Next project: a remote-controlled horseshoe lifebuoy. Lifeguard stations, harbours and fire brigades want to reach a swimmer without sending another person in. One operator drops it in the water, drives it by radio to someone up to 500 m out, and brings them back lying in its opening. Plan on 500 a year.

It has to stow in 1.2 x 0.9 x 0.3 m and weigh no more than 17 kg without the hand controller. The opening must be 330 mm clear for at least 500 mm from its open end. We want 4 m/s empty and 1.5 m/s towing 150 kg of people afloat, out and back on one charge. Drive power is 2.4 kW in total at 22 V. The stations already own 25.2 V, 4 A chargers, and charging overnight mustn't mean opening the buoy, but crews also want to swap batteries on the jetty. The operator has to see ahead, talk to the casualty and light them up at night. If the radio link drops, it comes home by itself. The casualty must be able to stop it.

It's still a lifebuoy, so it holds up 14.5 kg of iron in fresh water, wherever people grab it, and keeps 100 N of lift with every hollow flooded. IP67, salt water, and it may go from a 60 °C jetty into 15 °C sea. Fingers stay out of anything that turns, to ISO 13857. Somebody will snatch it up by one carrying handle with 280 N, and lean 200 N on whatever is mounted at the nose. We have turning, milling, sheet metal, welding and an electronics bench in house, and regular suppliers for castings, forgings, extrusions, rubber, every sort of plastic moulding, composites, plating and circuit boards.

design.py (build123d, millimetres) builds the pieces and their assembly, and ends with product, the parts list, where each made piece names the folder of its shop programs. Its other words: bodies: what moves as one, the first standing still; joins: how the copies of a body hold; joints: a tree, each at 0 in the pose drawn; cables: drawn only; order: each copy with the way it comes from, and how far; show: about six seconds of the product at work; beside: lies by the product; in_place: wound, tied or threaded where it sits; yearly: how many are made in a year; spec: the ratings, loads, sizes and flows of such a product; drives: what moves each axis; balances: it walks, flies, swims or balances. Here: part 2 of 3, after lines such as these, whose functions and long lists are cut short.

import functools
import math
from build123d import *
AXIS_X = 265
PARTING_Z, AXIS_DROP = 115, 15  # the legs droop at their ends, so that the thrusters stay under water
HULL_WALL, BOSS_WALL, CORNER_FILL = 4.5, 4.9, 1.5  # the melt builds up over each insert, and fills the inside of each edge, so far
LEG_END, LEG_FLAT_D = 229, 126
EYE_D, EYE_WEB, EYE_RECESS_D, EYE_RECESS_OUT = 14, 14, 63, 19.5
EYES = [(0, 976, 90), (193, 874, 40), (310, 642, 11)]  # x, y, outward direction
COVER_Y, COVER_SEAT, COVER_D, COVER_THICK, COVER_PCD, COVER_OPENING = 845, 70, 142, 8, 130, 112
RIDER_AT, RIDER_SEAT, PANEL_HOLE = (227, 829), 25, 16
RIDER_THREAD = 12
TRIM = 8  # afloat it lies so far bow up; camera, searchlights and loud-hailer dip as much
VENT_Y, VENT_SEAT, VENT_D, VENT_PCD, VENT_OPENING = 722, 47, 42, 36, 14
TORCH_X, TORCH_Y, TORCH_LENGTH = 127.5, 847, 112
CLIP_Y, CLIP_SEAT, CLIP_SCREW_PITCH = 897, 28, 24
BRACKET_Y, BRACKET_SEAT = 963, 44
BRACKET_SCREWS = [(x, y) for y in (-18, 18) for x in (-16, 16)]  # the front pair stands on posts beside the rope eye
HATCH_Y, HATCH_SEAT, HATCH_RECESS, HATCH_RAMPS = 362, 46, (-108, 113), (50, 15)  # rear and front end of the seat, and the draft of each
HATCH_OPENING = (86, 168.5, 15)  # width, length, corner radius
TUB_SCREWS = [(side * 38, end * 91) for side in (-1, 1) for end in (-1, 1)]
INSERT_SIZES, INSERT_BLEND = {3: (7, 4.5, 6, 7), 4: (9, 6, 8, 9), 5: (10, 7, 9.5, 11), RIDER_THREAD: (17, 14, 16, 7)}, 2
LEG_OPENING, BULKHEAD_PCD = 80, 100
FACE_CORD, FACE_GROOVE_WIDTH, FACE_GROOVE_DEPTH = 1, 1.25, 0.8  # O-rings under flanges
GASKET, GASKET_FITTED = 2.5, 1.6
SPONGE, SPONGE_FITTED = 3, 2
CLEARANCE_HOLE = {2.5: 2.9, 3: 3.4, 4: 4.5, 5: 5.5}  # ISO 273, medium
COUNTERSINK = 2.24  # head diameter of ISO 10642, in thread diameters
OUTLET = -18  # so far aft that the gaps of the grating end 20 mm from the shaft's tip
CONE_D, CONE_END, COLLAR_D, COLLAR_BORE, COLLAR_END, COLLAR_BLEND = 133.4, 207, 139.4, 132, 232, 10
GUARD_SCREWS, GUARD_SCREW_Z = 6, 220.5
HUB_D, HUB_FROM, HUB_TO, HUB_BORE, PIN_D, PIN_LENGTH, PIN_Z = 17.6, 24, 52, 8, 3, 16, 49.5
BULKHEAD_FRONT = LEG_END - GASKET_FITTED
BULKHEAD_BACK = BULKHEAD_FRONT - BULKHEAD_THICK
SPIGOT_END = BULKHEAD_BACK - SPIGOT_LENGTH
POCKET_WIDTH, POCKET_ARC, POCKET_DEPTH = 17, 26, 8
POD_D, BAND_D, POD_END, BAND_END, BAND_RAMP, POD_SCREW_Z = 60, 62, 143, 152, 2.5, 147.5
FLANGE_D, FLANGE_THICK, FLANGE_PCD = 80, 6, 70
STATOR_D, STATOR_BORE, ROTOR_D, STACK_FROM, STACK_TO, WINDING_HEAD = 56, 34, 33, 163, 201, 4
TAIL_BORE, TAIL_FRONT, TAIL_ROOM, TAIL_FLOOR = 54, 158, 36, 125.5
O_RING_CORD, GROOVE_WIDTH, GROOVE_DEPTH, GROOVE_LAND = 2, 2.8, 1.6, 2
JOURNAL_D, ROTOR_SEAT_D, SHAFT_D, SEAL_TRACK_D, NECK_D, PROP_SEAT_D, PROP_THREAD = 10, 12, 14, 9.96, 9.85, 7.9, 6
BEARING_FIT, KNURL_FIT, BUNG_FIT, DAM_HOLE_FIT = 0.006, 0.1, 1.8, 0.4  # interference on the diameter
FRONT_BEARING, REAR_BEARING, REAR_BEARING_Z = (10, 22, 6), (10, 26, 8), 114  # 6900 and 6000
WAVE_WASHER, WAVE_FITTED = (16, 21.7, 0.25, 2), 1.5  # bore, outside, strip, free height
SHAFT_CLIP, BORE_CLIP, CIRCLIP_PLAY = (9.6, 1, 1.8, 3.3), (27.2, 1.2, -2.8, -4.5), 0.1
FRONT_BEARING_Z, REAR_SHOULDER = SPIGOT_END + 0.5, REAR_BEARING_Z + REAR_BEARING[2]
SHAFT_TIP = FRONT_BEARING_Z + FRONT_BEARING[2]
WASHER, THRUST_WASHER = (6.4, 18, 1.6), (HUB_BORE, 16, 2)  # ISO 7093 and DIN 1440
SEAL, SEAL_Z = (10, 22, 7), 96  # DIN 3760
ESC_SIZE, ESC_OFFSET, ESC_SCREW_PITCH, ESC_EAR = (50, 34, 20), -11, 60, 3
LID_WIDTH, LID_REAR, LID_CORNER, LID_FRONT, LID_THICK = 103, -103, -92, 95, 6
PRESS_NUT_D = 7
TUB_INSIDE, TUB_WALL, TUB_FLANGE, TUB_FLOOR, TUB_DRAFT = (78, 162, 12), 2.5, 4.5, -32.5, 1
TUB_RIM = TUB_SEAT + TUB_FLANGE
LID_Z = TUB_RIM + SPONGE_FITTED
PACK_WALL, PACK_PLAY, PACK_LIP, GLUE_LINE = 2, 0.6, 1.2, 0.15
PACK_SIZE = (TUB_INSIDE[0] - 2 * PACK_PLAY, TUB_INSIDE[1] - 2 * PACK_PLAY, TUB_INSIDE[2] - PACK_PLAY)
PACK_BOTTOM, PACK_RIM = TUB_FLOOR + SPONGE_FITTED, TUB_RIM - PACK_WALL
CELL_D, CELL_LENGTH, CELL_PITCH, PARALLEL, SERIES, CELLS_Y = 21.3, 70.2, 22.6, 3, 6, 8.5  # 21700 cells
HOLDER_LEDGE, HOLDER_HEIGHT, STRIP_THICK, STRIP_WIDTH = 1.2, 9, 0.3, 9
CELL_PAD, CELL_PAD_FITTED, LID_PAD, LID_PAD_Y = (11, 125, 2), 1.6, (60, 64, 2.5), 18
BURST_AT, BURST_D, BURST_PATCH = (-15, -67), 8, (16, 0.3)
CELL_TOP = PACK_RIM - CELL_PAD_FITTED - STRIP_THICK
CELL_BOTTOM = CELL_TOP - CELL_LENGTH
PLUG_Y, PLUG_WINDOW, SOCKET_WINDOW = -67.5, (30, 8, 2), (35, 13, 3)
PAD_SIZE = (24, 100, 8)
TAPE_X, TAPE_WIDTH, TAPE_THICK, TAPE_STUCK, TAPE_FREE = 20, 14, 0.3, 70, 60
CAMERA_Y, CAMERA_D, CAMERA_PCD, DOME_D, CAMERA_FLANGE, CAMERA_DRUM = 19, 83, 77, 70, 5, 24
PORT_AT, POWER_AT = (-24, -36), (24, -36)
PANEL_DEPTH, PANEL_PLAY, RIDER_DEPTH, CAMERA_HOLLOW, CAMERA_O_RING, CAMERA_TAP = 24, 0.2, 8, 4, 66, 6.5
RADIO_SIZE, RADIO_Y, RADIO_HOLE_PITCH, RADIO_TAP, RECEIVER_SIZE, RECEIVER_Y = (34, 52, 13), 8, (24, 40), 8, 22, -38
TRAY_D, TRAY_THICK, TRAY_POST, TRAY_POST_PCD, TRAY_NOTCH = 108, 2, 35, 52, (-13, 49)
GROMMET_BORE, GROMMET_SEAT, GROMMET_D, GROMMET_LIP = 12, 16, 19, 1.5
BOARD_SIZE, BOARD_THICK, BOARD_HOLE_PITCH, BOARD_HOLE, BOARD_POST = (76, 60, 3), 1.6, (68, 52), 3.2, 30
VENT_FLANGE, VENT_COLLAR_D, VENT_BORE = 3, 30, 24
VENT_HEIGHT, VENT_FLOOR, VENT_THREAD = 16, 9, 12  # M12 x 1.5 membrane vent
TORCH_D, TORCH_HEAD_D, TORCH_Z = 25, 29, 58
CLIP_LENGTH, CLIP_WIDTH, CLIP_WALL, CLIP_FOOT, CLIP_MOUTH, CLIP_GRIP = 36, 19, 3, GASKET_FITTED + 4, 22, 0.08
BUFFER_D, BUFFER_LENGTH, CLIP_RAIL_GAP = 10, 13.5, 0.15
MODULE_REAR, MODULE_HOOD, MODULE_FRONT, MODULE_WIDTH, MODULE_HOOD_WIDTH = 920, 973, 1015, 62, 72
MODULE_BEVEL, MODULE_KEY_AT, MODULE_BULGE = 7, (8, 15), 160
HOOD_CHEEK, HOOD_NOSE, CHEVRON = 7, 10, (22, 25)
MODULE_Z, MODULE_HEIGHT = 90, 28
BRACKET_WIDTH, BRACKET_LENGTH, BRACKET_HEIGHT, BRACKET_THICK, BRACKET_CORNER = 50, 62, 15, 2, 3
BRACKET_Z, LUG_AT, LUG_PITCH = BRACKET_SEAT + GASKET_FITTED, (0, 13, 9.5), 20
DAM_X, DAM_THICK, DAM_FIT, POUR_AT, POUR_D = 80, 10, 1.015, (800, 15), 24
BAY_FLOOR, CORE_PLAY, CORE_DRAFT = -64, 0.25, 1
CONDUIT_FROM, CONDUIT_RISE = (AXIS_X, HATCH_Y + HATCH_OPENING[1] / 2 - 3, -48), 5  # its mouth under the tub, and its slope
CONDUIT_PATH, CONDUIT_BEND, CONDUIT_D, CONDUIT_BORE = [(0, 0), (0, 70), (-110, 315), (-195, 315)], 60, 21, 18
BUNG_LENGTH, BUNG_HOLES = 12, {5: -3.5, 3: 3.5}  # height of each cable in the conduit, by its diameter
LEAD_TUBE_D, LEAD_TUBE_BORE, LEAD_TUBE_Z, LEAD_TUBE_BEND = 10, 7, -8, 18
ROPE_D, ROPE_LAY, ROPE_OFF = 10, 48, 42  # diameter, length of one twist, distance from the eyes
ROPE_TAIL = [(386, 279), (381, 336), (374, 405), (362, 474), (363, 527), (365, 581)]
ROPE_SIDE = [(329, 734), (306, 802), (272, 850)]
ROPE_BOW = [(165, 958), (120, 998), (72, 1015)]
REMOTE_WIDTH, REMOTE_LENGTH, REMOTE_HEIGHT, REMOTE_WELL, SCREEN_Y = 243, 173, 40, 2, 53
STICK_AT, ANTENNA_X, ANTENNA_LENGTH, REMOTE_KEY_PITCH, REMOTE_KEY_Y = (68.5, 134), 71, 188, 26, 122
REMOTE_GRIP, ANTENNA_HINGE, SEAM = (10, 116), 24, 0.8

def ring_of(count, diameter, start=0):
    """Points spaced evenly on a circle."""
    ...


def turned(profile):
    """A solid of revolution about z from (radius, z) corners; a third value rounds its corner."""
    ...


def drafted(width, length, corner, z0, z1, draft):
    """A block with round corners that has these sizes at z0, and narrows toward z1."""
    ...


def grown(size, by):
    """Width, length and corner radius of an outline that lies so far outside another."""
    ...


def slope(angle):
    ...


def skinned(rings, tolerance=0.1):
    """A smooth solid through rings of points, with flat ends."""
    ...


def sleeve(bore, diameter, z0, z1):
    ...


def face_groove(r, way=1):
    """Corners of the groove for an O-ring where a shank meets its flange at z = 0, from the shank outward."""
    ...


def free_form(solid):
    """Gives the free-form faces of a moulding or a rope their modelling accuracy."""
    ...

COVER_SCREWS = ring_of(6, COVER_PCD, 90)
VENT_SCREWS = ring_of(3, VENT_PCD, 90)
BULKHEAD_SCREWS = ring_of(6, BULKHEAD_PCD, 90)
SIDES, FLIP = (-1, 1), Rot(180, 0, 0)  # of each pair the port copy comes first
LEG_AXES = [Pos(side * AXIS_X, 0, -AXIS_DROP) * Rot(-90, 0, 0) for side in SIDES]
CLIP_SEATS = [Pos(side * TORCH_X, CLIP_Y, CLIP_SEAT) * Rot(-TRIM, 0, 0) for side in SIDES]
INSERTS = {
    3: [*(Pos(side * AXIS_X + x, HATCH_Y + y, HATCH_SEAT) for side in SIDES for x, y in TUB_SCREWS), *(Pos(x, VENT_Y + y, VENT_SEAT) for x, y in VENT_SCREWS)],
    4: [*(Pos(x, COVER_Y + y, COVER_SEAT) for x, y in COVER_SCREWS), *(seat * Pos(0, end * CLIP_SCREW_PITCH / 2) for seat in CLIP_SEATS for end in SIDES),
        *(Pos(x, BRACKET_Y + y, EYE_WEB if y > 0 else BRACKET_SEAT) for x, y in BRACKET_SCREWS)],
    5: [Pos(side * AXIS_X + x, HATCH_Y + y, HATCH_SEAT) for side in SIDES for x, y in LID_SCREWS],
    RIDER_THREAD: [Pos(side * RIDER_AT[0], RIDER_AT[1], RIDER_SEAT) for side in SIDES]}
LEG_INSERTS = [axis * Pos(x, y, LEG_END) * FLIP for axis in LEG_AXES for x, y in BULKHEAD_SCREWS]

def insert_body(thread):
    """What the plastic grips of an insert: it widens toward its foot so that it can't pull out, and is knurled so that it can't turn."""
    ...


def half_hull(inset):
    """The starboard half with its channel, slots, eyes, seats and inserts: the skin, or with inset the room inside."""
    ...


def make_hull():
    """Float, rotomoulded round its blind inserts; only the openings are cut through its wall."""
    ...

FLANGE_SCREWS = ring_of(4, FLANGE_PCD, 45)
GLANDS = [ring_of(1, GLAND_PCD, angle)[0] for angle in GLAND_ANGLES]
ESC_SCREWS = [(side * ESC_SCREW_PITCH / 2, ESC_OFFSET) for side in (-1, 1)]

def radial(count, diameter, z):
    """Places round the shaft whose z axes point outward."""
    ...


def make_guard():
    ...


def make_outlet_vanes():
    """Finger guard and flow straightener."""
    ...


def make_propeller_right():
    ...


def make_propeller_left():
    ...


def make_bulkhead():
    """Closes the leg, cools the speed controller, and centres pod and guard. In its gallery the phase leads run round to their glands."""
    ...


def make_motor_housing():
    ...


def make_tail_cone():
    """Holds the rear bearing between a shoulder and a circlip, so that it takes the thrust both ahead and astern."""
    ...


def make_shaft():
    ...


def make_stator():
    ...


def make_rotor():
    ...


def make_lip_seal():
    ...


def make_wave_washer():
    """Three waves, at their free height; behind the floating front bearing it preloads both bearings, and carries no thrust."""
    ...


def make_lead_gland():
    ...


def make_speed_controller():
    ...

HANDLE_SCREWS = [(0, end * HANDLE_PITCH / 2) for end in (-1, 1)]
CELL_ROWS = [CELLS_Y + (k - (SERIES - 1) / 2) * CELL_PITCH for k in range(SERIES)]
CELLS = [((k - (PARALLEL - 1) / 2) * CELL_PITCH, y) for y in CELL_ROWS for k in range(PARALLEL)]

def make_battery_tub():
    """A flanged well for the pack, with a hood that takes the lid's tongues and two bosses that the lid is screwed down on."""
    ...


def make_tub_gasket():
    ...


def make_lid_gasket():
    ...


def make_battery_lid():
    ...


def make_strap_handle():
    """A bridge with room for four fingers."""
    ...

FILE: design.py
def make_pack_case():
    """The cells stand on two ribs, and the top is bonded into a rebate."""
    floor = PACK_BOTTOM + PACK_WALL
    with BuildPart() as case:
        add(drafted(*PACK_SIZE, TUB_RIM, PACK_BOTTOM, TUB_DRAFT))
        chamfer(case.faces().sort_by(Axis.Z)[0].edges(), 1)
        add(drafted(*grown(PACK_SIZE, -PACK_WALL), TUB_RIM, floor, TUB_DRAFT), mode=Mode.SUBTRACT)
        add(drafted(*grown(PACK_SIZE, -PACK_LIP), TUB_RIM, PACK_RIM, TUB_DRAFT), mode=Mode.SUBTRACT)
        with Locations(*((side * CELL_PITCH / 2, CELLS_Y) for side in SIDES)):
            add(drafted(1.4, (SERIES - 1) * CELL_PITCH, 0.5, floor, CELL_BOTTOM - HOLDER_LEDGE, 1))
        with BuildSketch(Plane.XY.offset(PACK_BOTTOM)):
            with Locations((0, PLUG_Y)):
                RectangleRounded(*PLUG_WINDOW)
        extrude(amount=PACK_WALL, mode=Mode.SUBTRACT)
    return case.part


def make_pack_top():
    """Spreads the heat. Gas from a failed cell bursts the patch over its hole, and blows off past the lid's sponge."""
    with BuildPart() as top:
        with BuildSketch():
            RectangleRounded(*grown(PACK_SIZE, -PACK_LIP - GLUE_LINE))
            with Locations(BURST_AT):
                Circle(BURST_D / 2, mode=Mode.SUBTRACT)
        extrude(amount=PACK_WALL)
    return top.part


def make_burst_patch():
    with BuildPart() as patch:
        Cylinder(BURST_PATCH[0] / 2, BURST_PATCH[1], align=(Align.CENTER, Align.CENTER, Align.MIN))
    return patch.part


def make_gap_pad(size):
    with BuildPart() as pad:
        Box(*size)
    return pad.part


def make_pack_pad():
    with BuildPart() as pad:
        with BuildSketch():
            RectangleRounded(*PAD_SIZE)
        extrude(amount=SPONGE)
    return pad.part


def make_pull_tape():
    """Stuck down the pack's end wall, above the plug; its free end lies on the top."""
    end = -PACK_SIZE[1] / 2
    wall = [(end + TAPE_STUCK * slope(TUB_DRAFT), PACK_RIM - TAPE_STUCK), (end, PACK_RIM)]
    with BuildPart() as tape:
        with BuildSketch(Plane.YZ):
            Polygon(*wall, (end, TUB_RIM), (end + TAPE_FREE, TUB_RIM), (end + TAPE_FREE, TUB_RIM + TAPE_THICK), (end - TAPE_THICK, TUB_RIM + TAPE_THICK),
                    *((y - TAPE_THICK, z) for y, z in wall[::-1]), align=None)
        extrude(amount=TAPE_WIDTH / 2, both=True)
    return tape.part


def make_link_strip():
    """Joins two rows of cells in series."""
    with BuildPart() as strip:
        with BuildSketch():
            RectangleRounded((PARALLEL - 1) * CELL_PITCH + STRIP_WIDTH, CELL_PITCH + STRIP_WIDTH, 2)
            with GridLocations(CELL_PITCH, 0, PARALLEL - 1, 1):
                RectangleRounded(CELL_PITCH - STRIP_WIDTH, CELL_PITCH - STRIP_WIDTH, 3, mode=Mode.SUBTRACT)
        extrude(amount=STRIP_THICK)
    return strip.part


def make_end_strip():
    """A pole of the pack."""
    with BuildPart() as strip:
        with BuildSketch():
            RectangleRounded((PARALLEL - 1) * CELL_PITCH + STRIP_WIDTH, STRIP_WIDTH, 2)
        extrude(amount=STRIP_THICK)
    return strip.part


def make_cell():
    r, half = CELL_D / 2, CELL_LENGTH / 2
    return turned([(0, -half), (r, -half), (r, half), (r - 3, half), (r - 3, half - 1), (5, half - 1), (5, half), (0, half)])


def make_cell_holder():
    with BuildPart() as holder:
        with BuildSketch():
            RectangleRounded(PARALLEL * CELL_PITCH + 1.5, SERIES * CELL_PITCH + 1, 8.5)
            with GridLocations(CELL_PITCH, CELL_PITCH, PARALLEL, SERIES):
                Circle(CELL_D / 2 + 0.05, mode=Mode.SUBTRACT)
        extrude(amount=HOLDER_HEIGHT)
        with BuildSketch():
            with GridLocations(CELL_PITCH, CELL_PITCH, PARALLEL - 1, SERIES - 1):
                Rectangle(11, 11)
        extrude(amount=-HOLDER_LEDGE)
    return holder.part


def make_protection_board():
    with BuildPart() as board:
        Box(58, 2 * (CELLS_Y - SERIES * CELL_PITCH / 2 - 0.5 - PLUG_Y), 76, align=(Align.CENTER, Align.CENTER, Align.MIN))
        Box(38, 20, 16, mode=Mode.SUBTRACT)
    return board.part


def make_pack_plug():
    with BuildPart() as plug:
        with BuildSketch():
            RectangleRounded(*grown(PLUG_WINDOW, 3))
        extrude(amount=8)
        with BuildSketch():
            RectangleRounded(*grown(PLUG_WINDOW, -0.15))
        extrude(amount=-14)
        chamfer(plug.faces().sort_by(Axis.Z)[0].edges(), 1)
    return plug.part


def make_pack_socket():
    with BuildPart() as socket:
        with BuildSketch():
            RectangleRounded(*grown(SOCKET_WINDOW, 3))
        extrude(amount=1.6)
        with BuildSketch():
            RectangleRounded(*grown(SOCKET_WINDOW, -0.1))
        extrude(amount=-19)
        with BuildSketch(Plane.XY.offset(1.6)):
            RectangleRounded(*PLUG_WINDOW)
        extrude(amount=-12, mode=Mode.SUBTRACT)
    return socket.part


# ---------------------------------------------------------------- bow
CAMERA_SCREWS = [(x, CAMERA_Y + y) for x, y in ring_of(6, CAMERA_PCD, 90)]
TRAY_POSTS = [(x, CAMERA_Y + y) for x, y in ring_of(3, TRAY_POST_PCD, 90)]
BOARD_POSTS = [(sx * BOARD_HOLE_PITCH[0] / 2, sy * BOARD_HOLE_PITCH[1] / 2) for sx in (-1, 1) for sy in (-1, 1)]
RADIO_SCREWS = [(sx * RADIO_HOLE_PITCH[0] / 2, RADIO_Y + sy * RADIO_HOLE_PITCH[1] / 2) for sx in SIDES for sy in SIDES]
PANEL_HOLES = [PORT_AT, POWER_AT, (0, CAMERA_Y)]
CLIP_SCREWS = [(0, end * CLIP_SCREW_PITCH / 2) for end in (-1, 1)]
BRACKET_PLACE, MODULE_PLACE = Pos(0, BRACKET_Y, BRACKET_Z), Pos(0, MODULE_REAR, MODULE_Z) * Rot(-TRIM, 0, 0)
LUG, LUG_WIDTH = MODULE_PLACE.inverse() * BRACKET_PLACE * Pos(LUG_AT), BRACKET_WIDTH - 2 * BRACKET_THICK


def make_bow_cover():
    """The camera's tapped holes are blind; its cable and the screws of the tray pass inside its O-ring."""
    with BuildPart() as cover:
        with BuildSketch():
            Circle(COVER_D / 2)
            with Locations(*COVER_SCREWS):
                Circle(CLEARANCE_HOLE[4] / 2, mode=Mode.SUBTRACT)
            with Locations(*PANEL_HOLES):
                Circle((PANEL_HOLE + PANEL_PLAY) / 2, mode=Mode.SUBTRACT)
            with Locations(*TRAY_POSTS):
                Circle(CLEARANCE_HOLE[3] / 2, mode=Mode.SUBTRACT)
        extrude(amount=COVER_THICK)
        with Locations(*((x, y, COVER_THICK) for x, y in CAMERA_SCREWS)):
            Hole(2.5 / 2, CAMERA_TAP)
    return cover.part


def ring_gasket(outside, inside, holes, thread):
    with BuildPart() as gasket:
        with BuildSketch():
            Circle(outside / 2)
            Circle(inside / 2, mode=Mode.SUBTRACT)
            with Locations(*holes):
                Circle(INSERT_SIZES[thread][0] / 2 + 0.1, mode=Mode.SUBTRACT)
        extrude(amount=GASKET)
    return gasket.part


def make_cover_gasket():
    return ring_gasket(COVER_PCD, COVER_OPENING, COVER_SCREWS, 4)


def make_bulkhead_gasket():
    return ring_gasket(LEG_FLAT_D - 4, LEG_OPENING + 2, BULKHEAD_SCREWS, 5)


def make_vent_gasket():
    return ring_gasket(VENT_PCD - INSERT_SIZES[3][0] - 0.5, VENT_OPENING + 1, VENT_SCREWS, 3)


def make_tray():
    """Carries the boards, and is the radio's heat sink."""
    with BuildPart() as tray:
        with BuildSketch():
            Circle(TRAY_D / 2)
            with Locations(*TRAY_POSTS, *BOARD_POSTS, *RADIO_SCREWS):
                Circle(CLEARANCE_HOLE[3] / 2, mode=Mode.SUBTRACT)
            with Locations(PORT_AT, POWER_AT):
                Circle(GROMMET_SEAT / 2, mode=Mode.SUBTRACT)
            with Locations(Vector(TRAY_NOTCH) + Vector(0, 7)):
                RectangleRounded(14, 28, 5, mode=Mode.SUBTRACT)
        extrude(amount=TRAY_THICK)
    return tray.part


def make_grommet():
    with BuildPart() as grommet:
        add(sleeve(GROMMET_BORE, GROMMET_D, -GROMMET_LIP, TRAY_THICK + GROMMET_LIP))
        chamfer(grommet.edges().filter_by(GeomType.CIRCLE), 0.5)
        add(sleeve(GROMMET_SEAT, 2 * GROMMET_D, 0, TRAY_THICK), mode=Mode.SUBTRACT)
    return grommet.part


def bare_board():
    with BuildPart() as board:
        with BuildSketch():
            RectangleRounded(*BOARD_SIZE)
            with Locations(*BOARD_POSTS):
                Circle(BOARD_HOLE / 2, mode=Mode.SUBTRACT)
        extrude(amount=BOARD_THICK)
    return board.part


def make_autopilot_board():
    return bare_board()


def make_power_board():
    return bare_board()


def make_radio():
    """Screwed to the tray on heat-sink paste."""
    with BuildPart() as radio:
        with BuildSketch():
            with Locations((0, RADIO_Y)):
                RectangleRounded(*RADIO_SIZE[:2], 3)
        extrude(amount=RADIO_SIZE[2])
        with BuildSketch(Plane.XY.offset(RADIO_SIZE[2])):
            with Locations((-12, RADIO_Y - 20), (12, RADIO_Y - 20)):
                Circle(2.5)
        extrude(amount=20)
        with Locations(*(Pos(x, y) * FLIP for x, y in RADIO_SCREWS)):
            Hole(3 / 2, RADIO_TAP)
    return radio.part


def make_satellite_receiver():
    with BuildPart() as receiver:
        Box(RECEIVER_SIZE, RECEIVER_SIZE, 7, align=(Align.CENTER, Align.CENTER, Align.MIN))
        Box(18, 18, 11, align=(Align.CENTER, Align.CENTER, Align.MIN))
    return receiver.part


def make_camera_base():
    drum, groove = DOME_D / 2, (CAMERA_O_RING + O_RING_CORD - GROOVE_WIDTH) / 2
    with BuildPart() as base:
        add(turned([(0, CAMERA_HOLLOW), (31, CAMERA_HOLLOW), (31, 0),
                    (groove, 0), (groove, GROOVE_DEPTH), (groove + GROOVE_WIDTH, GROOVE_DEPTH), (groove + GROOVE_WIDTH, 0),
                    (CAMERA_D / 2, 0), (CAMERA_D / 2, CAMERA_FLANGE - 0.6), (CAMERA_D / 2 - 0.6, CAMERA_FLANGE), (drum, CAMERA_FLANGE),
                    (drum, CAMERA_DRUM - 6), (drum + 1, CAMERA_DRUM - 5), (drum + 1, CAMERA_DRUM - 1), (drum, CAMERA_DRUM), (0, CAMERA_DRUM)]))
        with Locations(*((x, y, CAMERA_FLANGE) for x, y in ring_of(6, CAMERA_PCD, 90))):
            Hole(CLEARANCE_HOLE[2.5] / 2, CAMERA_FLANGE)
    return base.part


def make_camera_dome():
    with BuildPart() as dome:
        with BuildSketch(Plane.XZ):
            for radius, mode in ((DOME_D / 2, Mode.ADD), (DOME_D / 2 - 2, Mode.SUBTRACT)):
                SlotCenterToCenter(24, 2 * radius, rotation=90, mode=mode)
            Rectangle(DOME_D, DOME_D, align=Align.MIN, mode=Mode.INTERSECT)
        revolve(axis=Axis.Z)
    return dome.part


def make_camera_head():
    with BuildPart() as head:
        add(turned([(0, 0), (29, 0), (29, 3), (22, 8), (0, 8)]))
        with Locations(Pos(0, 0, 24) * Rot(-90 - TRIM, 0, 0)):
            add(turned([(0, -20), (10, -20), (17, -13), (19, -5), (19, 5), (17, 13), (11, 19), (9, 19), (9, 26), (7, 26), (5, 23), (0, 24)]))
        with Locations((-19, 0, 18), (19, 0, 18)):
            Box(5, 14, 22)
    return head.part


def make_charging_port():
    r = PANEL_HOLE / 2
    return turned([(0, -PANEL_DEPTH), (r - 1.5, -PANEL_DEPTH), (r - 1.5, -13), (r, -13), *face_groove(r),
                   (10.5, 0), (10.5, 2.5), (r, 2.5), (r, 11), (r - 2, 11), (r - 2, 3), (0, 3)])


def make_port_cap():
    r = PANEL_HOLE / 2
    with BuildPart() as cap:
        add(turned([(r, 2.5), (10, 2.5), (10, 12.5), (9, 13.5), (3.5, 13.5), (3.5, 17), (0, 17), (0, 11), (r, 11)]))
        with Locations(*((x, y, 10) for x, y in ring_of(12, 21, 15))):
            Cylinder(1.2, 8, mode=Mode.SUBTRACT)
        with BuildSketch(Plane.YZ):  # tether
            with Locations((-15, 9.5)):
                SlotOverall(44, 13)
                SlotOverall(41, 10, mode=Mode.SUBTRACT)
            Polygon((-9, 0), (12, 0), (12, 20), (0, 20), (0, 14), (-9, 14), align=None, mode=Mode.SUBTRACT)
        extrude(amount=1.5, both=True)
    return cap.part


def make_power_button():
    r = PANEL_HOLE / 2
    return turned([(0, -PANEL_DEPTH), (r - 1.5, -PANEL_DEPTH), (r - 1.5, -13), (r, -13), *face_groove(r),
                   (9.5, 0), (9.5, 1), (8.5, 2), (6.5, 2), (6.5, 1.2), (6, 1.2), (6, 2.4), (0, 2.4)])


def make_rider_button():
    """Screws into a moulded-in bush, with an O-ring under its bezel."""
    r = RIDER_THREAD / 2
    return turned([(0, -RIDER_DEPTH), (r - 0.6, -RIDER_DEPTH), (r, 0.6 - RIDER_DEPTH), *face_groove(r),
                   (9.2, 0), (9.2, 2.5), (7.8, 3.5), (7, 3.5), (6.5, 5.5), (4, 6.5), (0, 6.8)])


def make_vent_ring():
    collar, bore = VENT_COLLAR_D / 2, VENT_BORE / 2
    with BuildPart() as ring:
        with BuildSketch(Plane.XZ):
            Polygon((VENT_THREAD / 2, 0), (VENT_D / 2, 0), (VENT_D / 2, VENT_FLANGE), (collar, VENT_FLANGE), (collar, VENT_HEIGHT - 1), (collar - 1, VENT_HEIGHT),
                    (bore + 0.5, VENT_HEIGHT), (bore, VENT_HEIGHT - 0.5), (bore, VENT_FLOOR), (VENT_THREAD / 2, VENT_FLOOR), align=None)
        revolve(axis=Axis.Z)
        with Locations(*((x, y, VENT_FLANGE) for x, y in VENT_SCREWS)):
            Hole(CLEARANCE_HOLE[3] / 2, VENT_FLANGE)
    return ring.part


def make_membrane_vent():
    with BuildPart() as vent:
        add(turned([(0, 1), (3, 1), (3, -8), (VENT_THREAD / 2, -8), *face_groove(VENT_THREAD / 2), (11.5, 0), (11.5, 2), (0, 2)]))
        with BuildSketch(Plane.XY.offset(2)):
            RegularPolygon(8, 6, major_radius=False)
        extrude(amount=4.5)
    return vent.part


def make_searchlight():
    body, head = TORCH_D / 2, TORCH_HEAD_D / 2
    with BuildPart() as torch:
        add(turned([(0, 0), (head - 1.5, 0), (head, 1.5), (head, 13), (head - 1, 14), (head + 0.5, 16), (head + 0.5, 18), (body + 0.5, 20), (body + 1.5, 22),
                    (body + 1.5, 24), (body, 25), (body + 1, 27), (body, 29), (body, 88), (head - 1, 91), (head - 1, 93), (head - 1.6, 94), (head, 96),
                    (head, TORCH_LENGTH), (head - 2, TORCH_LENGTH), (head - 2, TORCH_LENGTH - 5), (0, TORCH_LENGTH - 5)]))
        with Locations(*radial(12, TORCH_HEAD_D, 6)):
            Box(13, 3, 2, mode=Mode.SUBTRACT)
        with Locations(*radial(6, TORCH_HEAD_D, TORCH_LENGTH + 3.5)):
            Cylinder(6, 8, mode=Mode.SUBTRACT)
        with BuildSketch(*(Plane(Rot(0, 0, 30) * place) for place in radial(6, TORCH_HEAD_D, TORCH_LENGTH - 9))):
            SlotOverall(11, 4)
        extrude(amount=-0.8, mode=Mode.SUBTRACT)
    return torch.part


def clip_body():
    """Two jaws on a foot that bridges the heads of its inserts, drawn along y."""
    rise, grip, half = TORCH_Z - CLIP_SEAT, TORCH_D / 2 - CLIP_GRIP / 2, CLIP_WIDTH / 2
    lip = rise + math.sqrt(grip ** 2 - (CLIP_MOUTH / 2) ** 2)
    with BuildPart() as clip:
        with BuildSketch(Plane.XZ):
            with Locations((0, CLIP_RAIL_GAP)):
                Rectangle(CLIP_WIDTH, rise, align=(Align.CENTER, Align.MIN))
            with Locations((0, rise)):
                Circle(grip + CLIP_WALL)
                Circle(grip, mode=Mode.SUBTRACT)
            with Locations((0, CLIP_FOOT), (0, GASKET_FITTED - rise)):
                Rectangle(2 * (half - CLIP_WALL), rise, align=(Align.CENTER, Align.MIN), mode=Mode.SUBTRACT)
            Polygon((-CLIP_MOUTH / 2 + 1, lip - 1), (CLIP_MOUTH / 2 - 1, lip - 1), (CLIP_MOUTH / 2 + 12, lip + 12), (-CLIP_MOUTH / 2 - 12, lip + 12),
                    align=None, mode=Mode.SUBTRACT)
        extrude(amount=CLIP_LENGTH / 2, taper=0.6)
        mirror(about=Plane.XZ)
    return clip.part


def make_searchlight_clip():
    with BuildPart() as clip:
        add(clip_body())
        with Locations(*((x, y, CLIP_FOOT) for x, y in CLIP_SCREWS)):
            Hole(CLEARANCE_HOLE[4] / 2, CLIP_FOOT)
    return clip.part


def make_clip_buffer():
    """Presses the searchlight up into the jaws, so that it neither slides nor rattles."""
    with BuildPart() as buffer:
        Cylinder(BUFFER_D / 2, BUFFER_LENGTH, align=(Align.CENTER, Align.CENTER, Align.MIN))
    return buffer.part


def make_bow_bracket():
    """A channel that bridges the rope eye, so that the loud-hailer is held under its horn too."""
    with BuildPart() as bracket:
        with BuildSketch(Plane.XZ):
            RectangleRounded(BRACKET_WIDTH, 2 * BRACKET_HEIGHT, 2 * BRACKET_THICK, align=(Align.CENTER, Align.MIN))
            with Locations((0, BRACKET_THICK)):
                RectangleRounded(BRACKET_WIDTH - 2 * BRACKET_THICK, 3 * BRACKET_HEIGHT, BRACKET_THICK, align=(Align.CENTER, Align.MIN), mode=Mode.SUBTRACT)
            Rectangle(BRACKET_WIDTH, 2 * BRACKET_HEIGHT, mode=Mode.INTERSECT)
        extrude(amount=BRACKET_LENGTH / 2, both=True)
        fillet(bracket.edges().filter_by(Axis.X).group_by(Axis.Z)[-1], BRACKET_CORNER)
        with Locations(*BRACKET_SCREWS):
            Cylinder(CLEARANCE_HOLE[4] / 2, 4 * BRACKET_THICK, mode=Mode.SUBTRACT)
        with BuildSketch(Plane.YZ):
            with Locations(*((LUG_AT[1] + end * LUG_PITCH / 2, LUG_AT[2]) for end in SIDES)):
                Circle(CLEARANCE_HOLE[4] / 2)
        extrude(amount=BRACKET_WIDTH, both=True, mode=Mode.SUBTRACT)
    return bracket.part


def make_bow_module():
    """Hooded horn with cheeks and a raised chevron, ribbed body and mounting lug; y = 0 at its rear."""
    hood, front, top = MODULE_HOOD - MODULE_REAR, MODULE_FRONT - MODULE_REAR, MODULE_HEIGHT / 2
    with BuildPart() as body:
        with BuildSketch(Plane.XZ) as outline:
            Rectangle(MODULE_WIDTH, MODULE_HEIGHT)
            chamfer(outline.vertices(), MODULE_BEVEL)
        extrude(amount=-hood)
        with Locations((0, MODULE_BULGE)):
            Cylinder(MODULE_BULGE, 2 * MODULE_HEIGHT, mode=Mode.INTERSECT)
        chamfer(body.faces().filter_by(GeomType.CYLINDER)[0].edges(), 1.5)
        with BuildSketch(Plane.XY.offset(top)):
            with Locations((0, hood - 15)):
                with GridLocations(5, 0, 8, 1):
                    Rectangle(2.2, 30)
        extrude(amount=-1.5, mode=Mode.SUBTRACT)
    with BuildPart() as module:
        for y, narrower, higher in ((hood - HOOD_CHEEK, 0, 8), (front - HOOD_NOSE, 4, 8), (front, 12, 2)):
            with BuildSketch(Plane.XZ.offset(-y)) as cowl:
                Rectangle(MODULE_HOOD_WIDTH - narrower, MODULE_HEIGHT + higher)
                chamfer(cowl.vertices(), 10)
        loft(ruled=True)
        fillet(module.faces().sort_by(Axis.Y)[-1].edges(), 3)
        with BuildSketch():
            with Locations((0, hood - HOOD_CHEEK / 2)):
                Trapezoid(MODULE_HOOD_WIDTH - 2, HOOD_CHEEK, 40)
        extrude(amount=MODULE_HEIGHT, both=True, mode=Mode.SUBTRACT)
        with BuildSketch(Plane.XY.offset(top + 1)):
            side = [(CHEVRON[0], hood), (CHEVRON[0], front - CHEVRON[1])]
            Polygon(*side, (0, front - 3), *((-x, y) for x, y in side[::-1]), align=None)
        extrude(amount=4, taper=15)
        with BuildSketch(Plane.XZ.offset(-front)):
            with GridLocations(6, 0, 8, 1):
                Rectangle(3, 14)
        extrude(amount=3, mode=Mode.SUBTRACT)
        add(body.part)
        with Locations(LUG * Pos(0, 0, 7)):
            Box(LUG_WIDTH, LUG_PITCH + 12, 23)
        with Locations(*(LUG * Pos(LUG_WIDTH / 2, end * LUG_PITCH / 2) * Rot(0, 90, 0) for end in SIDES)):
            Hole(4 / 2, LUG_WIDTH)
    return module.part


def make_module_key():
    return turned([(0, 0), (5, 0), (5, 1), (4, 1.8), (0, 1.8)])


def make_module_flap():
    with BuildPart() as flap:
        with BuildSketch():
            Ellipse(4.5, 10)
        extrude(amount=1.2)
    return flap.part


# ---------------------------------------------------------------- reserve buoyancy
# Foam fills the hull but for three bays. Two dams are folded through the bow opening, two waxed cores stand in the hatch and the end of each leg,
# and the plugged conduit and lead tube are drawn taut from core and bush to the dam. Each side is poured through its dam, with the hull on edge.
# With all three bays flooded the buoy still carries 150 N.
LEAD_TUBE_TOP = RIDER_SEAT - INSERT_SIZES[RIDER_THREAD][3]
LEAD_TUBE_PATH = [(0, 0), (0, LEAD_TUBE_TOP - LEAD_TUBE_Z), (AXIS_X + CONDUIT_PATH[-1][0] - RIDER_AT[0], LEAD_TUBE_TOP - LEAD_TUBE_Z)]
CONDUITS = [Pos(side * CONDUIT_FROM[0], *CONDUIT_FROM[1:]) * Rot(CONDUIT_RISE, 90 - 90 * side, 0) for side in SIDES]
LEAD_TUBES = [Pos(side * RIDER_AT[0], RIDER_AT[1], LEAD_TUBE_TOP) * Rot(-90, 90 - 90 * side, 0) for side in SIDES]


def tube(corners, bend, diameter, bore=0):
    """A tube or rod that leaves the origin along y."""
    with BuildPart() as part:
        with BuildLine():
            FilletPolyline(*corners, radius=bend)
        with BuildSketch(Plane.XZ):
            Circle(diameter / 2)
            if bore:
                Circle(bore / 2, mode=Mode.SUBTRACT)
        sweep()
    return part.part


def make_conduit():
    return tube(CONDUIT_PATH, CONDUIT_BEND, CONDUIT_D, CONDUIT_BORE)


def make_lead_tube():
    return tube(LEAD_TUBE_PATH, LEAD_TUBE_BEND, LEAD_TUBE_D, LEAD_TUBE_BORE)


def make_conduit_bung():
    """Seals round both cables, so that a leak stays in its own bay."""
    r = (CONDUIT_BORE + BUNG_FIT) / 2
    with BuildPart() as bung:
        add(turned([(0, -2), (CONDUIT_D / 2, -2), (CONDUIT_D / 2, 0), (r, 0), (r, BUNG_LENGTH - 2), (CONDUIT_BORE / 2 - 0.5, BUNG_LENGTH), (0, BUNG_LENGTH)]))
        for diameter, height in BUNG_HOLES.items():
            with Locations((0, -height)):
                Hole(diameter / 2)
    return bung.part


def make_bow_dam():
    """Cut a little larger than the hull's section, so that it wedges there."""
    plane = Plane.YZ.offset(DAM_X + DAM_THICK / 2)
    outline = plane.to_local_coords(section(half_hull(HULL_WALL), plane).face())
    outline = scale(outline, DAM_FIT, about=outline.center())
    with BuildPart() as dam:
        with BuildSketch():
            add(outline)
            for end, diameter in ((CONDUITS[1] * Pos(CONDUIT_PATH[-1]), CONDUIT_D), (LEAD_TUBES[1] * Pos(LEAD_TUBE_PATH[-1]), LEAD_TUBE_D), (Pos(0, *POUR_AT), POUR_D)):
                with Locations((end.position.Y, end.position.Z)):
                    Circle((diameter - DAM_HOLE_FIT) / 2, mode=Mode.SUBTRACT)
        extrude(amount=DAM_THICK)
    return dam.part


def bay_cores():
    """The cores that keep the room of the tub and of the speed controller free."""
    well = drafted(*grown(HATCH_OPENING, -CORE_PLAY), HATCH_SEAT, BAY_FLOOR, CORE_DRAFT)
    r, reach = LEG_OPENING / 2 - CORE_PLAY, HATCH_Y - HATCH_OPENING[1] / 2 + HATCH_OPENING[2]
    return Pos(AXIS_X, HATCH_Y) * well, LEG_AXES[1] * turned([(0, LEG_END), (r, LEG_END), (r - CORE_PLAY, reach), (0, reach)])


@functools.cache
def make_foam_starboard():
    bow_bay = Solid.make_box(2 * (DAM_X + DAM_THICK), 400, 300, Plane((-DAM_X - DAM_THICK, COVER_Y - 220, -150)))
    foam = half_hull(HULL_WALL).cut(bow_bay, *bay_cores(), CONDUITS[1] * tube(CONDUIT_PATH, CONDUIT_BEND, CONDUIT_D),
                                    LEAD_TUBES[1] * tube(LEAD_TUBE_PATH, LEAD_TUBE_BEND, LEAD_TUBE_D))
    return free_form(max(foam.solids(), key=lambda solid: solid.volume))


def make_foam_port():
    return make_foam_starboard().mirror(Plane.YZ)


# ---------------------------------------------------------------- rope
KNOTS = [Pos(side * x, y) * Rot(0, 0, 90 + side * (turn - 90)) * Rot(90 - side * 90, 0, 0)
         for side, (x, y, turn) in [(-1, EYES[2]), (-1, EYES[1]), *((1, eye) for eye in EYES)]]


def laid_rope(path, step):
    """Three strands twisted along a path."""
    count, rings, across = round(path.length / step), [], Vector(0, 0.2, 1)
    for k in range(count + 1):
        point, way = path @ (k / count), path % (k / count)
        across = (across - way * across.dot(way)).normalized()
        twist = 2 * math.pi * path.length * k / count / ROPE_LAY
        rings.append([point + (across * math.cos(twist + a) + way.cross(across) * math.sin(twist + a)) * ROPE_D * (0.475 - 0.06 * math.cos(3 * a))
                      for a in (2 * math.pi * j / 12 for j in range(12))])
    return free_form(skinned(rings, 0.3))


def make_rope():
    through = [[(knot * Pos(ROPE_OFF, v)).position for v in (24, 8, -8, -24)] for knot in KNOTS[2:]]
    half = [*through[0][2:], *map(Vector, ROPE_BOW[::-1]), *through[1], *map(Vector, ROPE_SIDE[::-1]), *through[2], *map(Vector, ROPE_TAIL[::-1])]
    return laid_rope(Edge.make_spline([Vector(-p.X, p.Y) for p in half[::-1]] + half), ROPE_LAY / 6)


def make_rope_knot():
    """A lashing through an eye, hitched round the rope, with one tail; x points outward."""
    over, coil = EYE_WEB + ROPE_D / 2 + 0.5, ROPE_D + 0.2
    bight = [(0.2, 0.4, over - 9), (4, 1, over - 2), (12, 2, over), (22, 3.2, over), (33, 4.6, over - 4)]
    turns = lambda last: [(ROPE_OFF + coil * math.cos(math.radians(turn)), 5.5 + max(-20 - turn, 0) / 28, coil * math.sin(math.radians(turn)))
                          for turn in range(60, last - 1, -40)]
    under, above = bight + turns(-220), bight + turns(-260) + [(ROPE_OFF + 9, 16, coil), (ROPE_OFF + 17, 17, coil - 3)]
    return laid_rope(Edge.make_spline([Vector(x, -y, -z) for x, y, z in under[::-1]] + [Vector()] + [Vector(p) for p in above]), ROPE_LAY / 12)


# ---------------------------------------------------------------- hand controller
def make_controller():
    half, top = REMOTE_WIDTH / 2, REMOTE_HEIGHT
    with BuildPart() as case:
        with BuildSketch() as plan:
            side = [(half - 28, 0), (half, 14), (half, REMOTE_LENGTH - 13), (half - 15, REMOTE_LENGTH)]
            Polygon(*side, *((-x, y) for x, y in side[::-1]), align=None)
            fillet(plan.vertices(), 5)
        extrude(amount=top)
        with BuildSketch(Plane.XZ):
            side = [(half - 10, 0), (half + 1, 8), (half + 1, top - 13), (half - 12, top - 4), (half - 23, top)]
            Polygon(*side, *((-x, z) for x, z in side[::-1]), align=None)
        extrude(amount=-REMOTE_LENGTH, mode=Mode.INTERSECT)
        with BuildSketch(Plane.XY.offset(top)):
            with Locations((0, SCREEN_Y)):
                RectangleRounded(184, 102, 3)
            with Locations((0, 153)):
                RectangleRounded(40, 9, 2)
            with Locations(STICK_AT, (-STICK_AT[0], STICK_AT[1])):
                Circle(24.5)
        extrude(amount=-REMOTE_WELL, mode=Mode.SUBTRACT)
        with BuildSketch(Plane.XY.offset(top)):  # bezels of the keys
            with Locations(*((k * REMOTE_KEY_PITCH, REMOTE_KEY_Y) for k in (-1, 0, 1))):
                Circle(8.5)
                Circle(7, mode=Mode.SUBTRACT)
        extrude(amount=1)
        with BuildSketch(Plane.XY.offset(top / 2)):  # seams of the side grips
            with Locations((-half, REMOTE_LENGTH / 2), (half, REMOTE_LENGTH / 2)):
                RectangleRounded(2 * REMOTE_GRIP[0], REMOTE_GRIP[1], 6)
                RectangleRounded(*grown((2 * REMOTE_GRIP[0], REMOTE_GRIP[1], 6), -SEAM), mode=Mode.SUBTRACT)
        extrude(amount=top, mode=Mode.SUBTRACT)
        with BuildSketch(Plane.XY.offset(top - 2)):  # ridge between the antennas
            with Locations((0, REMOTE_LENGTH)):
                Ellipse(46, 2.5)
        extrude(amount=-12)
        for way in (-1, 1):
            with Locations(Pos(way * (half - 14), REMOTE_LENGTH - 2, top / 2) * Rot(-90, way * 35, 0)):
                Cone(3, 1.5, 12)
            with Locations((way * (half - 19), 136, top - 3)):
                Cylinder(3.5, 5)
    return case.part


def make_controller_screen():
    with BuildPart() as screen:
        Box(160, 88, 1, align=(Align.CENTER, Align.CENTER, Align.MIN))
    return screen.part

def make_controller_stick():
    folds = [corner for k in range(3) for corner in ((20 - 5 * k, 1 + 2 * k), (18 - 5 * k, 5 + 2 * k), (17 - 5 * k, 5 + 2 * k))]
    return turned([(0, 0), (24.5, 0), (24.5, 4), (21.5, 4), *folds, (4, 8), (4, 17), (6, 18), (6, 25), (3, 25), (2, 24), (0, 24)])


def make_controller_key():
    return turned([(0, 0), (6.5, 0), (6.5, 1.5), (5.5, 2.5), (0, 2.5)])


def make_controller_antenna():
    grooves = [corner for z in (30, 36, 54, 60, 66, 72) for corner in ((7.5, z), (6.5, z + 1), (7.5, z + 2))]
    with BuildPart() as antenna:
        add(turned([(0, 0), (9, 0), (9, 14), (7.5, 15), *grooves, (5, 128), (4, 130), (4, ANTENNA_LENGTH - 3), (2, ANTENNA_LENGTH), (0, ANTENNA_LENGTH)]))
        with BuildSketch(Plane.XZ.offset(5)):  # knuckle of the hinge
            with Locations((0, ANTENNA_HINGE)):
                RectangleRounded(8, 11, 2)
                RectangleRounded(*grown((8, 11, 2), -SEAM), mode=Mode.SUBTRACT)
        extrude(amount=4, mode=Mode.SUBTRACT)
        with Locations((0, 0, ANTENNA_HINGE)):
            Cylinder(2, 16, rotation=(0, 90, 0))
    return antenna.part


def make_controller_bail():
    with BuildPart() as bail:
        with BuildLine():
            FilletPolyline((-50, 0), (-50, 19), (50, 19), (50, 0), radius=7)
        with BuildSketch(Plane((-50, 0, 0), z_dir=(0, 1, 0))):
            Circle(2)
        sweep()
    return bail.part


# ---------------------------------------------------------------- standard parts, all screws in A4 stainless with a nylon locking patch
# Screws in wetted aluminium are set in zinc-rich jointing compound, which keeps salt water out of their threads.
SCREW_HEADS = {("ISO4762", 2.5): (4.5, 2.5, 2), ("ISO4762", 3): (5.5, 3, 2.5), ("ISO4762", 4): (7, 4, 3), ("ISO4762", 5): (8.5, 5, 4),
               ("ISO7380", 4): (7.6, 2.2, 2.5), ("ISO7380", 5): (9.5, 2.75, 3), ("ISO10642", 3): (3 * COUNTERSINK, 0, 2)}  # diameter, height, key


def make_screw(name):
    standard, size = name.split(" M")
    thread, length = map(float, size.split("x"))
    diameter, height, key = SCREW_HEADS[standard, thread]
    r, rim = thread / 2, diameter / 2
    head = {"ISO4762": [(r, 0), (rim, 0), (rim, 0.9 * height), (0.9 * rim, height)],
            "ISO7380": [(r, 0), (rim, 0), (rim, 0.15 * height), (0.9 * rim, 0.4 * height), (0.4 * rim, height)],
            "ISO10642": [(r, r - rim), (rim, 0)]}[standard]
    with BuildPart() as screw:
        add(turned([(0, -length), (0.76 * r, -length), (r, 0.24 * r - length), *head, (0, height)]))
        with BuildSketch(Plane.XY.offset(height)):
            RegularPolygon(key / 2, 6, major_radius=False)
        extrude(amount=-0.55 * key, mode=Mode.SUBTRACT)
    return screw.part


def make_insert(thread):
    """Bolted to the mould and moulded in. Its head stands proud by a fitted gasket; only the bush of a rider's button is open below."""
    head, *_, depth = INSERT_SIZES[thread]
    with BuildPart() as insert:
        add(insert_body(thread))
        Cylinder(head / 2, GASKET_FITTED, align=(Align.CENTER, Align.CENTER, Align.MIN))
        Hole(thread / 2, depth - (thread != RIDER_THREAD))
    return insert.part


def make_circlip(sizes):
    groove, thickness, width, lug = sizes
    with BuildPart() as clip:
        with BuildSketch():
            Circle(groove / 2 + max(width, 0))
            Circle(groove / 2 + min(width, 0), mode=Mode.SUBTRACT)
            Rectangle(groove, abs(lug), align=(Align.MIN, Align.CENTER), mode=Mode.SUBTRACT)
            with Locations(*(Rot(0, 0, side * math.degrees(1.3 * lug / (groove + lug))) * Pos(groove / 2 + 0.6 * lug, 0) for side in SIDES)):
                Circle(0.4 * abs(lug))
                Circle(0.2 * abs(lug), mode=Mode.SUBTRACT)
        extrude(amount=thickness)
    return clip.part


def make_press_nut():
    r = (PRESS_NUT_D + KNURL_FIT) / 2
    return turned([(0, -1.6), (6, -1.6), (6, 0), *face_groove(r, -1)[::-1], (r, LID_THICK), (2.5, LID_THICK), (2.5, -0.8), (0, -0.8)])


def hexagon(flats, height, bore):
    with BuildPart() as part:
        with BuildSketch():
            RegularPolygon(flats / 2, 6, major_radius=False)
            Circle(bore / 2, mode=Mode.SUBTRACT)
        extrude(amount=height)
    return part.part


def make_propeller_nut():
    """Tightened to 1.5 N m, it presses the hub on the thrust washer with 10 MPa; the pin only drives."""
    return hexagon(10, 5.2, PROP_THREAD) + turned([(3, 5.2), (4.7, 5.2), (4, 7), (3, 7)])


def make_propeller_washer():
    return sleeve(*WASHER[:2], 0, WASHER[2])


def make_thrust_washer():
    return sleeve(*THRUST_WASHER[:2], 0, THRUST_WASHER[2])


def make_drive_pin():
    r, crest, third = PIN_D / 2, (PIN_D + KNURL_FIT) / 2, PIN_LENGTH / 3
    return turned([(0, 0), (r - 0.3, 0), (r, 0.3), (r, third - 0.5), (crest, third), (crest, 2 * third), (r, 2 * third + 0.5),
                   (r, PIN_LENGTH - 0.3), (r - 0.3, PIN_LENGTH), (0, PIN_LENGTH)])


def make_panel_nut():
    return hexagon(19, 3, PANEL_HOLE)


def make_post(length):
    return hexagon(5.5, length, 3)


def make_stacking_post():
    return hexagon(5.5, BOARD_POST, 3) + Pos(0, 0, BOARD_POST - 8) * Cylinder(3 / 2, 28)


def make_bracket_post():
    with BuildPart() as post:
        add(hexagon(7, BRACKET_SEAT - EYE_WEB, 4))
        Cylinder(4 / 2, 16)
    return post.part


def make_o_ring(bore, cord=O_RING_CORD):
    with BuildPart() as ring:
        Torus((bore + cord) / 2, cord / 2)
    return ring.part


def make_inner_ring(bearing):
    return sleeve(bearing[0], bearing[0] + 0.32 * (bearing[1] - bearing[0]), 0, bearing[2])


def make_outer_ring(bearing):
    bore, outside, width = bearing
    shield, ring = (bore + 0.32 * (outside - bore)) / 2 + 0.03, (bore + 0.74 * (outside - bore)) / 2
    return turned([(shield, 0.3), (ring, 0.3), (ring, 0), (outside / 2, 0), (outside / 2, width), (ring, width), (ring, width - 0.3), (shield, width - 0.3)])


# ---------------------------------------------------------------- assembly
DECK = Pos(0, 0, PARTING_Z)
LEGS, CLIPS, RIDERS = ([DECK * place for place in places] for places in (LEG_AXES, CLIP_SEATS, INSERTS[RIDER_THREAD]))
HATCHES = [DECK * Pos(side * AXIS_X, HATCH_Y) for side in SIDES]
BOW, VENT = DECK * Pos(0, COVER_Y), DECK * Pos(0, VENT_Y, VENT_SEAT + GASKET_FITTED)
BRACKET, MODULE = DECK * BRACKET_PLACE, DECK * MODULE_PLACE
TORCH = Pos(0, TORCH_Y - CLIP_Y - (TORCH_Z - CLIP_SEAT) * slope(TRIM), TORCH_Z - CLIP_SEAT) * Rot(-90, 0, 0)
GASKET_SINK, SPONGE_SINK = (GASKET - GASKET_FITTED) / 2, (SPONGE - SPONGE_FITTED) / 2
LINKS = [((a + b) / 2, CELL_BOTTOM - STRIP_THICK if k % 2 else CELL_TOP) for k, (a, b) in enumerate(zip(CELL_ROWS, CELL_ROWS[1:]))]


def at(frames, z, points=((0, 0),), turn=Rot()):
    """The same places in each of several frames."""
    return [frame * Pos(x, y, z) * turn for frame in frames for x, y in points]


def around(count, diameter, z):
    return [leg * place for leg in LEGS for place in radial(count, diameter, z)]


if __name__ == "__main__":
    hull, guard, outlet_vanes, bulkhead = make_hull(), make_guard(), make_outlet_vanes(), make_bulkhead()
    propeller_left, propeller_right = make_propeller_left(), make_propeller_right()
    motor_housing, tail_cone, shaft, stator, rotor = make_motor_housing(), make_tail_cone(), make_shaft(), make_stator(), make_rotor()
    lip_seal, lead_gland, speed_controller = make_lip_seal(), make_lead_gland(), make_speed_controller()
    front_inner, front_outer = make_inner_ring(FRONT_BEARING), make_outer_ring(FRONT_BEARING)
    rear_inner, rear_outer = make_inner_ring(REAR_BEARING), make_outer_ring(REAR_BEARING)
    front_o_ring, rear_o_ring = make_o_ring(STATOR_D - 2 * O_RING_CORD), make_o_ring(TAIL_BORE - 2 * O_RING_CORD)
    camera_o_ring, panel_o_ring = make_o_ring(CAMERA_O_RING), make_o_ring(PANEL_HOLE, FACE_CORD)
    vent_o_ring, press_nut_o_ring = make_o_ring(VENT_THREAD, FACE_CORD), make_o_ring(PRESS_NUT_D, FACE_CORD)
    wave_washer, pull_tape, clip_buffer = make_wave_washer(), make_pull_tape(), make_clip_buffer()
    drive_pin, propeller_washer, propeller_nut = make_drive_pin(), make_propeller_washer(), make_propeller_nut()
    bulkhead_gasket, cover_gasket, vent_gasket = make_bulkhead_gasket(), make_cover_gasket(), make_vent_gasket()
    tub_gasket, lid_gasket, pack_pad = make_tub_gasket(), make_lid_gasket(), make_pack_pad()
    battery_tub, battery_lid, strap_handle, press_nut = make_battery_tub(), make_battery_lid(), make_strap_handle(), make_press_nut()
    pack_case, pack_top, link_strip, end_strip = make_pack_case(), make_pack_top(), make_link_strip(), make_end_strip()
    cell, cell_holder, protection_board = make_cell(), make_cell_holder(), make_protection_board()
    pack_plug, pack_socket = make_pack_plug(), make_pack_socket()
    bow_cover, tray, autopilot_board, power_board = make_bow_cover(), make_tray(), make_autopilot_board(), make_power_board()
    tray_post, board_post, stacking_post = make_post(TRAY_POST), make_post(BOARD_POST), make_stacking_post()
    radio, satellite_receiver, grommet = make_radio(), make_satellite_receiver(), make_grommet()
    camera_base, camera_dome, camera_head = make_camera_base(), make_camera_dome(), make_camera_head()
    charging_port, port_cap, power_button, panel_nut = make_charging_port(), make_port_cap(), make_power_button(), make_panel_nut()
    rider_button, vent_ring, membrane_vent = make_rider_button(), make_vent_ring(), make_membrane_vent()
    searchlight, searchlight_clip = make_searchlight(), make_searchlight_clip()
    bow_bracket, bow_module, module_key, module_flap = make_bow_bracket(), make_bow_module(), make_module_key(), make_module_flap()
    conduit, foam_port, foam_starboard, rope, rope_knot = make_conduit(), make_foam_port(), make_foam_starboard(), make_rope(), make_rope_knot()
    controller, controller_screen, controller_stick = make_controller(), make_controller_screen(), make_controller_stick()
    controller_key, controller_antenna, controller_bail = make_controller_key(), make_controller_antenna(), make_controller_bail()
    bow_dam, lead_tube, conduit_bung, bracket_post = make_bow_dam(), make_lead_tube(), make_conduit_bung(), make_bracket_post()
    shaft_circlip, bore_circlip, thrust_washer = make_circlip(SHAFT_CLIP), make_circlip(BORE_CLIP), make_thrust_washer()
    cell_pad, lid_pad, burst_patch = make_gap_pad(CELL_PAD), make_gap_pad(LID_PAD), make_burst_patch()
    insert_m3, insert_m4, insert_m5, button_bush = make_insert(3), make_insert(4), make_insert(5), make_insert(RIDER_THREAD)
    cap_m2_5x10, cap_m3x8, cap_m3x12 = make_screw("ISO4762 M2.5x10"), make_screw("ISO4762 M3x8"), make_screw("ISO4762 M3x12")
    cap_m4x12, cap_m5x12, sunk_m3x8 = make_screw("ISO4762 M4x12"), make_screw("ISO4762 M5x12"), make_screw("ISO10642 M3x8")
    sunk_m3x10, button_m4x10, button_m4x16 = make_screw("ISO10642 M3x10"), make_screw("ISO7380 M4x10"), make_screw("ISO7380 M4x16")
    button_m5x10, button_m5x12, button_m5x20 = make_screw("ISO7380 M5x10"), make_screw("ISO7380 M5x12"), make_screw("ISO7380 M5x20")

    assembly = Compound(children=[
        DECK * hull,  # Hull-1
        *[DECK * place * insert_m3 for place in INSERTS[3]],  # Insert M3
        *[DECK * place * insert_m4 for place in INSERTS[4]],  # Insert M4
        *[DECK * place * insert_m5 for place in INSERTS[5]],  # Insert M5
        *[DECK * place * insert_m5 for place in LEG_INSERTS],  # Leg insert
        *[place * button_bush for place in RIDERS],  # Button bush
        *[DECK * Plane.YZ.offset(x).location * bow_dam for x in (-DAM_X - DAM_THICK, DAM_X)],  # Bow dam
        *[DECK * place * conduit for place in CONDUITS],  # Conduit
        *[DECK * Pos(place.position) * Rot(CONDUIT_RISE - 90, 0, 0) * conduit_bung for place in CONDUITS],  # Conduit bung
        *[DECK * place * lead_tube for place in LEAD_TUBES],  # Lead tube
        DECK * foam_port,  # Foam port-1
        DECK * foam_starboard,  # Foam starboard-1

        *[place * bulkhead_gasket for place in at(LEGS, BULKHEAD_FRONT - GASKET_SINK)],  # Bulkhead gasket
        *[place * bulkhead for place in LEGS],  # Bulkhead
        *[place * cap_m5x12 for place in at(LEGS, BULKHEAD_BACK + POCKET_DEPTH, BULKHEAD_SCREWS, FLIP)],  # Bulkhead screw
        *[place * lead_gland for place in at(LEGS, BULKHEAD_FRONT, GLANDS)],  # Lead gland
        *[place * speed_controller for place in at(LEGS, BULKHEAD_FRONT, [(0, ESC_OFFSET)])],  # Speed controller
        *[place * cap_m3x8 for place in at(LEGS, BULKHEAD_FRONT + ESC_EAR, ESC_SCREWS)],  # Ear screw
        *[place * motor_housing for place in LEGS],  # Motor housing
        *[place * cap_m4x12 for place in at(LEGS, BULKHEAD_BACK - FLANGE_THICK, FLANGE_SCREWS, FLIP)],  # Flange screw
        *[place * front_o_ring for place in at(LEGS, SPIGOT_END + GROOVE_LAND + GROOVE_WIDTH / 2)],  # Front O-ring
        *[place * stator for place in LEGS],  # Stator
        *[place * rotor for place in LEGS],  # Rotor
        *[place * shaft for place in LEGS],  # Shaft
        *[place * front_inner for place in at(LEGS, FRONT_BEARING_Z)],  # Front bearing inner ring
        *[place * front_outer for place in at(LEGS, FRONT_BEARING_Z)],  # Front bearing outer ring
        *[place * rear_inner for place in at(LEGS, REAR_BEARING_Z)],  # Rear bearing inner ring
        *[place * rear_outer for place in at(LEGS, REAR_BEARING_Z)],  # Rear bearing outer ring
        *[place * wave_washer for place in at(LEGS, SHAFT_TIP + WAVE_FITTED / 2)],  # Wave washer
        *[place * shaft_circlip for place in at(LEGS, REAR_BEARING_Z - SHAFT_CLIP[1])],  # Shaft circlip
        *[place * bore_circlip for place in at(LEGS, REAR_SHOULDER)],  # Bore circlip
        *[leg * Pos(0, 0, SEAL_Z + k * SEAL[2]) * lip_seal for leg in LEGS for k in range(2)],  # Lip seal
        *[place * tail_cone for place in LEGS],  # Tail cone
        *[place * rear_o_ring for place in at(LEGS, TAIL_FRONT - GROOVE_LAND - GROOVE_WIDTH / 2)],  # Rear O-ring
        *[place * sunk_m3x8 for place in around(4, BAND_D, POD_SCREW_Z)],  # Band screw
        *[place * thrust_washer for place in at(LEGS, HUB_TO)],  # Thrust washer
        *[place * drive_pin for place in around(1, -PIN_LENGTH, PIN_Z)],  # Drive pin
        LEGS[0] * propeller_left,  # Propeller left-1
        LEGS[1] * propeller_right,  # Propeller right-1
        *[place * propeller_washer for place in at(LEGS, HUB_FROM - WASHER[2])],  # Propeller washer
        *[place * propeller_nut for place in at(LEGS, HUB_FROM - WASHER[2], turn=FLIP)],  # Propeller nut
        *[place * guard for place in LEGS],  # Guard
        *[place * outlet_vanes for place in at(LEGS, OUTLET)],  # Outlet vanes
        *[place * button_m5x12 for place in around(GUARD_SCREWS, COLLAR_D, GUARD_SCREW_Z)],  # Guard screw

        *[place * tub_gasket for place in at(HATCHES, HATCH_SEAT - GASKET_SINK)],  # Tub gasket
        *[place * battery_tub for place in HATCHES],  # Battery tub
        *[place * sunk_m3x10 for place in at(HATCHES, TUB_RIM, TUB_SCREWS)],  # Tub screw
        *[place * pack_socket for place in at(HATCHES, TUB_FLOOR, [(0, PLUG_Y)])],  # Pack socket
        *[place * pack_pad for place in at(HATCHES, TUB_FLOOR - SPONGE_SINK)],  # Pack pad
        *[place * pack_case for place in HATCHES],  # Pack case
        *[place * pack_plug for place in at(HATCHES, PACK_BOTTOM + PACK_WALL, [(0, PLUG_Y)])],  # Pack plug
        *[place * protection_board for place in at(HATCHES, PACK_BOTTOM + PACK_WALL, [(0, PLUG_Y)])],  # Protection module
        *[hatch * Pos(0, CELLS_Y, z) * turn * cell_holder for hatch in HATCHES for z, turn in ((CELL_BOTTOM, Rot()), (CELL_TOP, FLIP))],  # Cell holder
        *[place * Rot((k // PARALLEL + 1) % 2 * 180, 0, 0) * cell for k, place in enumerate(at(HATCHES, CELL_BOTTOM + CELL_LENGTH / 2, CELLS))],  # Cell
        *[hatch * Pos(0, y, z) * link_strip for hatch in HATCHES for y, z in LINKS],  # Link strip
        *[place * end_strip for place in at(HATCHES, CELL_BOTTOM - STRIP_THICK, [(0, CELL_ROWS[0]), (0, CELL_ROWS[-1])])],  # End strip
        *[place * cell_pad for place in at(HATCHES, PACK_RIM - CELL_PAD_FITTED / 2, [(x, CELLS_Y) for x, _ in CELLS[:PARALLEL]])],  # Cell gap pad
        *[place * pack_top for place in at(HATCHES, PACK_RIM)],  # Pack top
        *[place * burst_patch for place in at(HATCHES, TUB_RIM, [BURST_AT])],  # Burst patch
        *[place * lid_pad for place in at(HATCHES, (TUB_RIM + LID_Z) / 2, [(0, LID_PAD_Y)])],  # Lid gap pad
        *[place * pull_tape for place in at(HATCHES, 0, [(TAPE_X, 0)])],  # Pull tape
        *[place * lid_gasket for place in at(HATCHES, TUB_RIM - SPONGE_SINK)],  # Lid gasket
        *[place * battery_lid for place in at(HATCHES, LID_Z)],  # Battery lid
        *[place * press_nut for place in at(HATCHES, LID_Z, HANDLE_SCREWS)],  # Press nut
        *[place * press_nut_o_ring for place in at(HATCHES, LID_Z - FACE_GROOVE_DEPTH / 2, HANDLE_SCREWS)],  # Press nut O-ring
        *[place * strap_handle for place in at(HATCHES, LID_Z + LID_THICK)],  # Strap handle
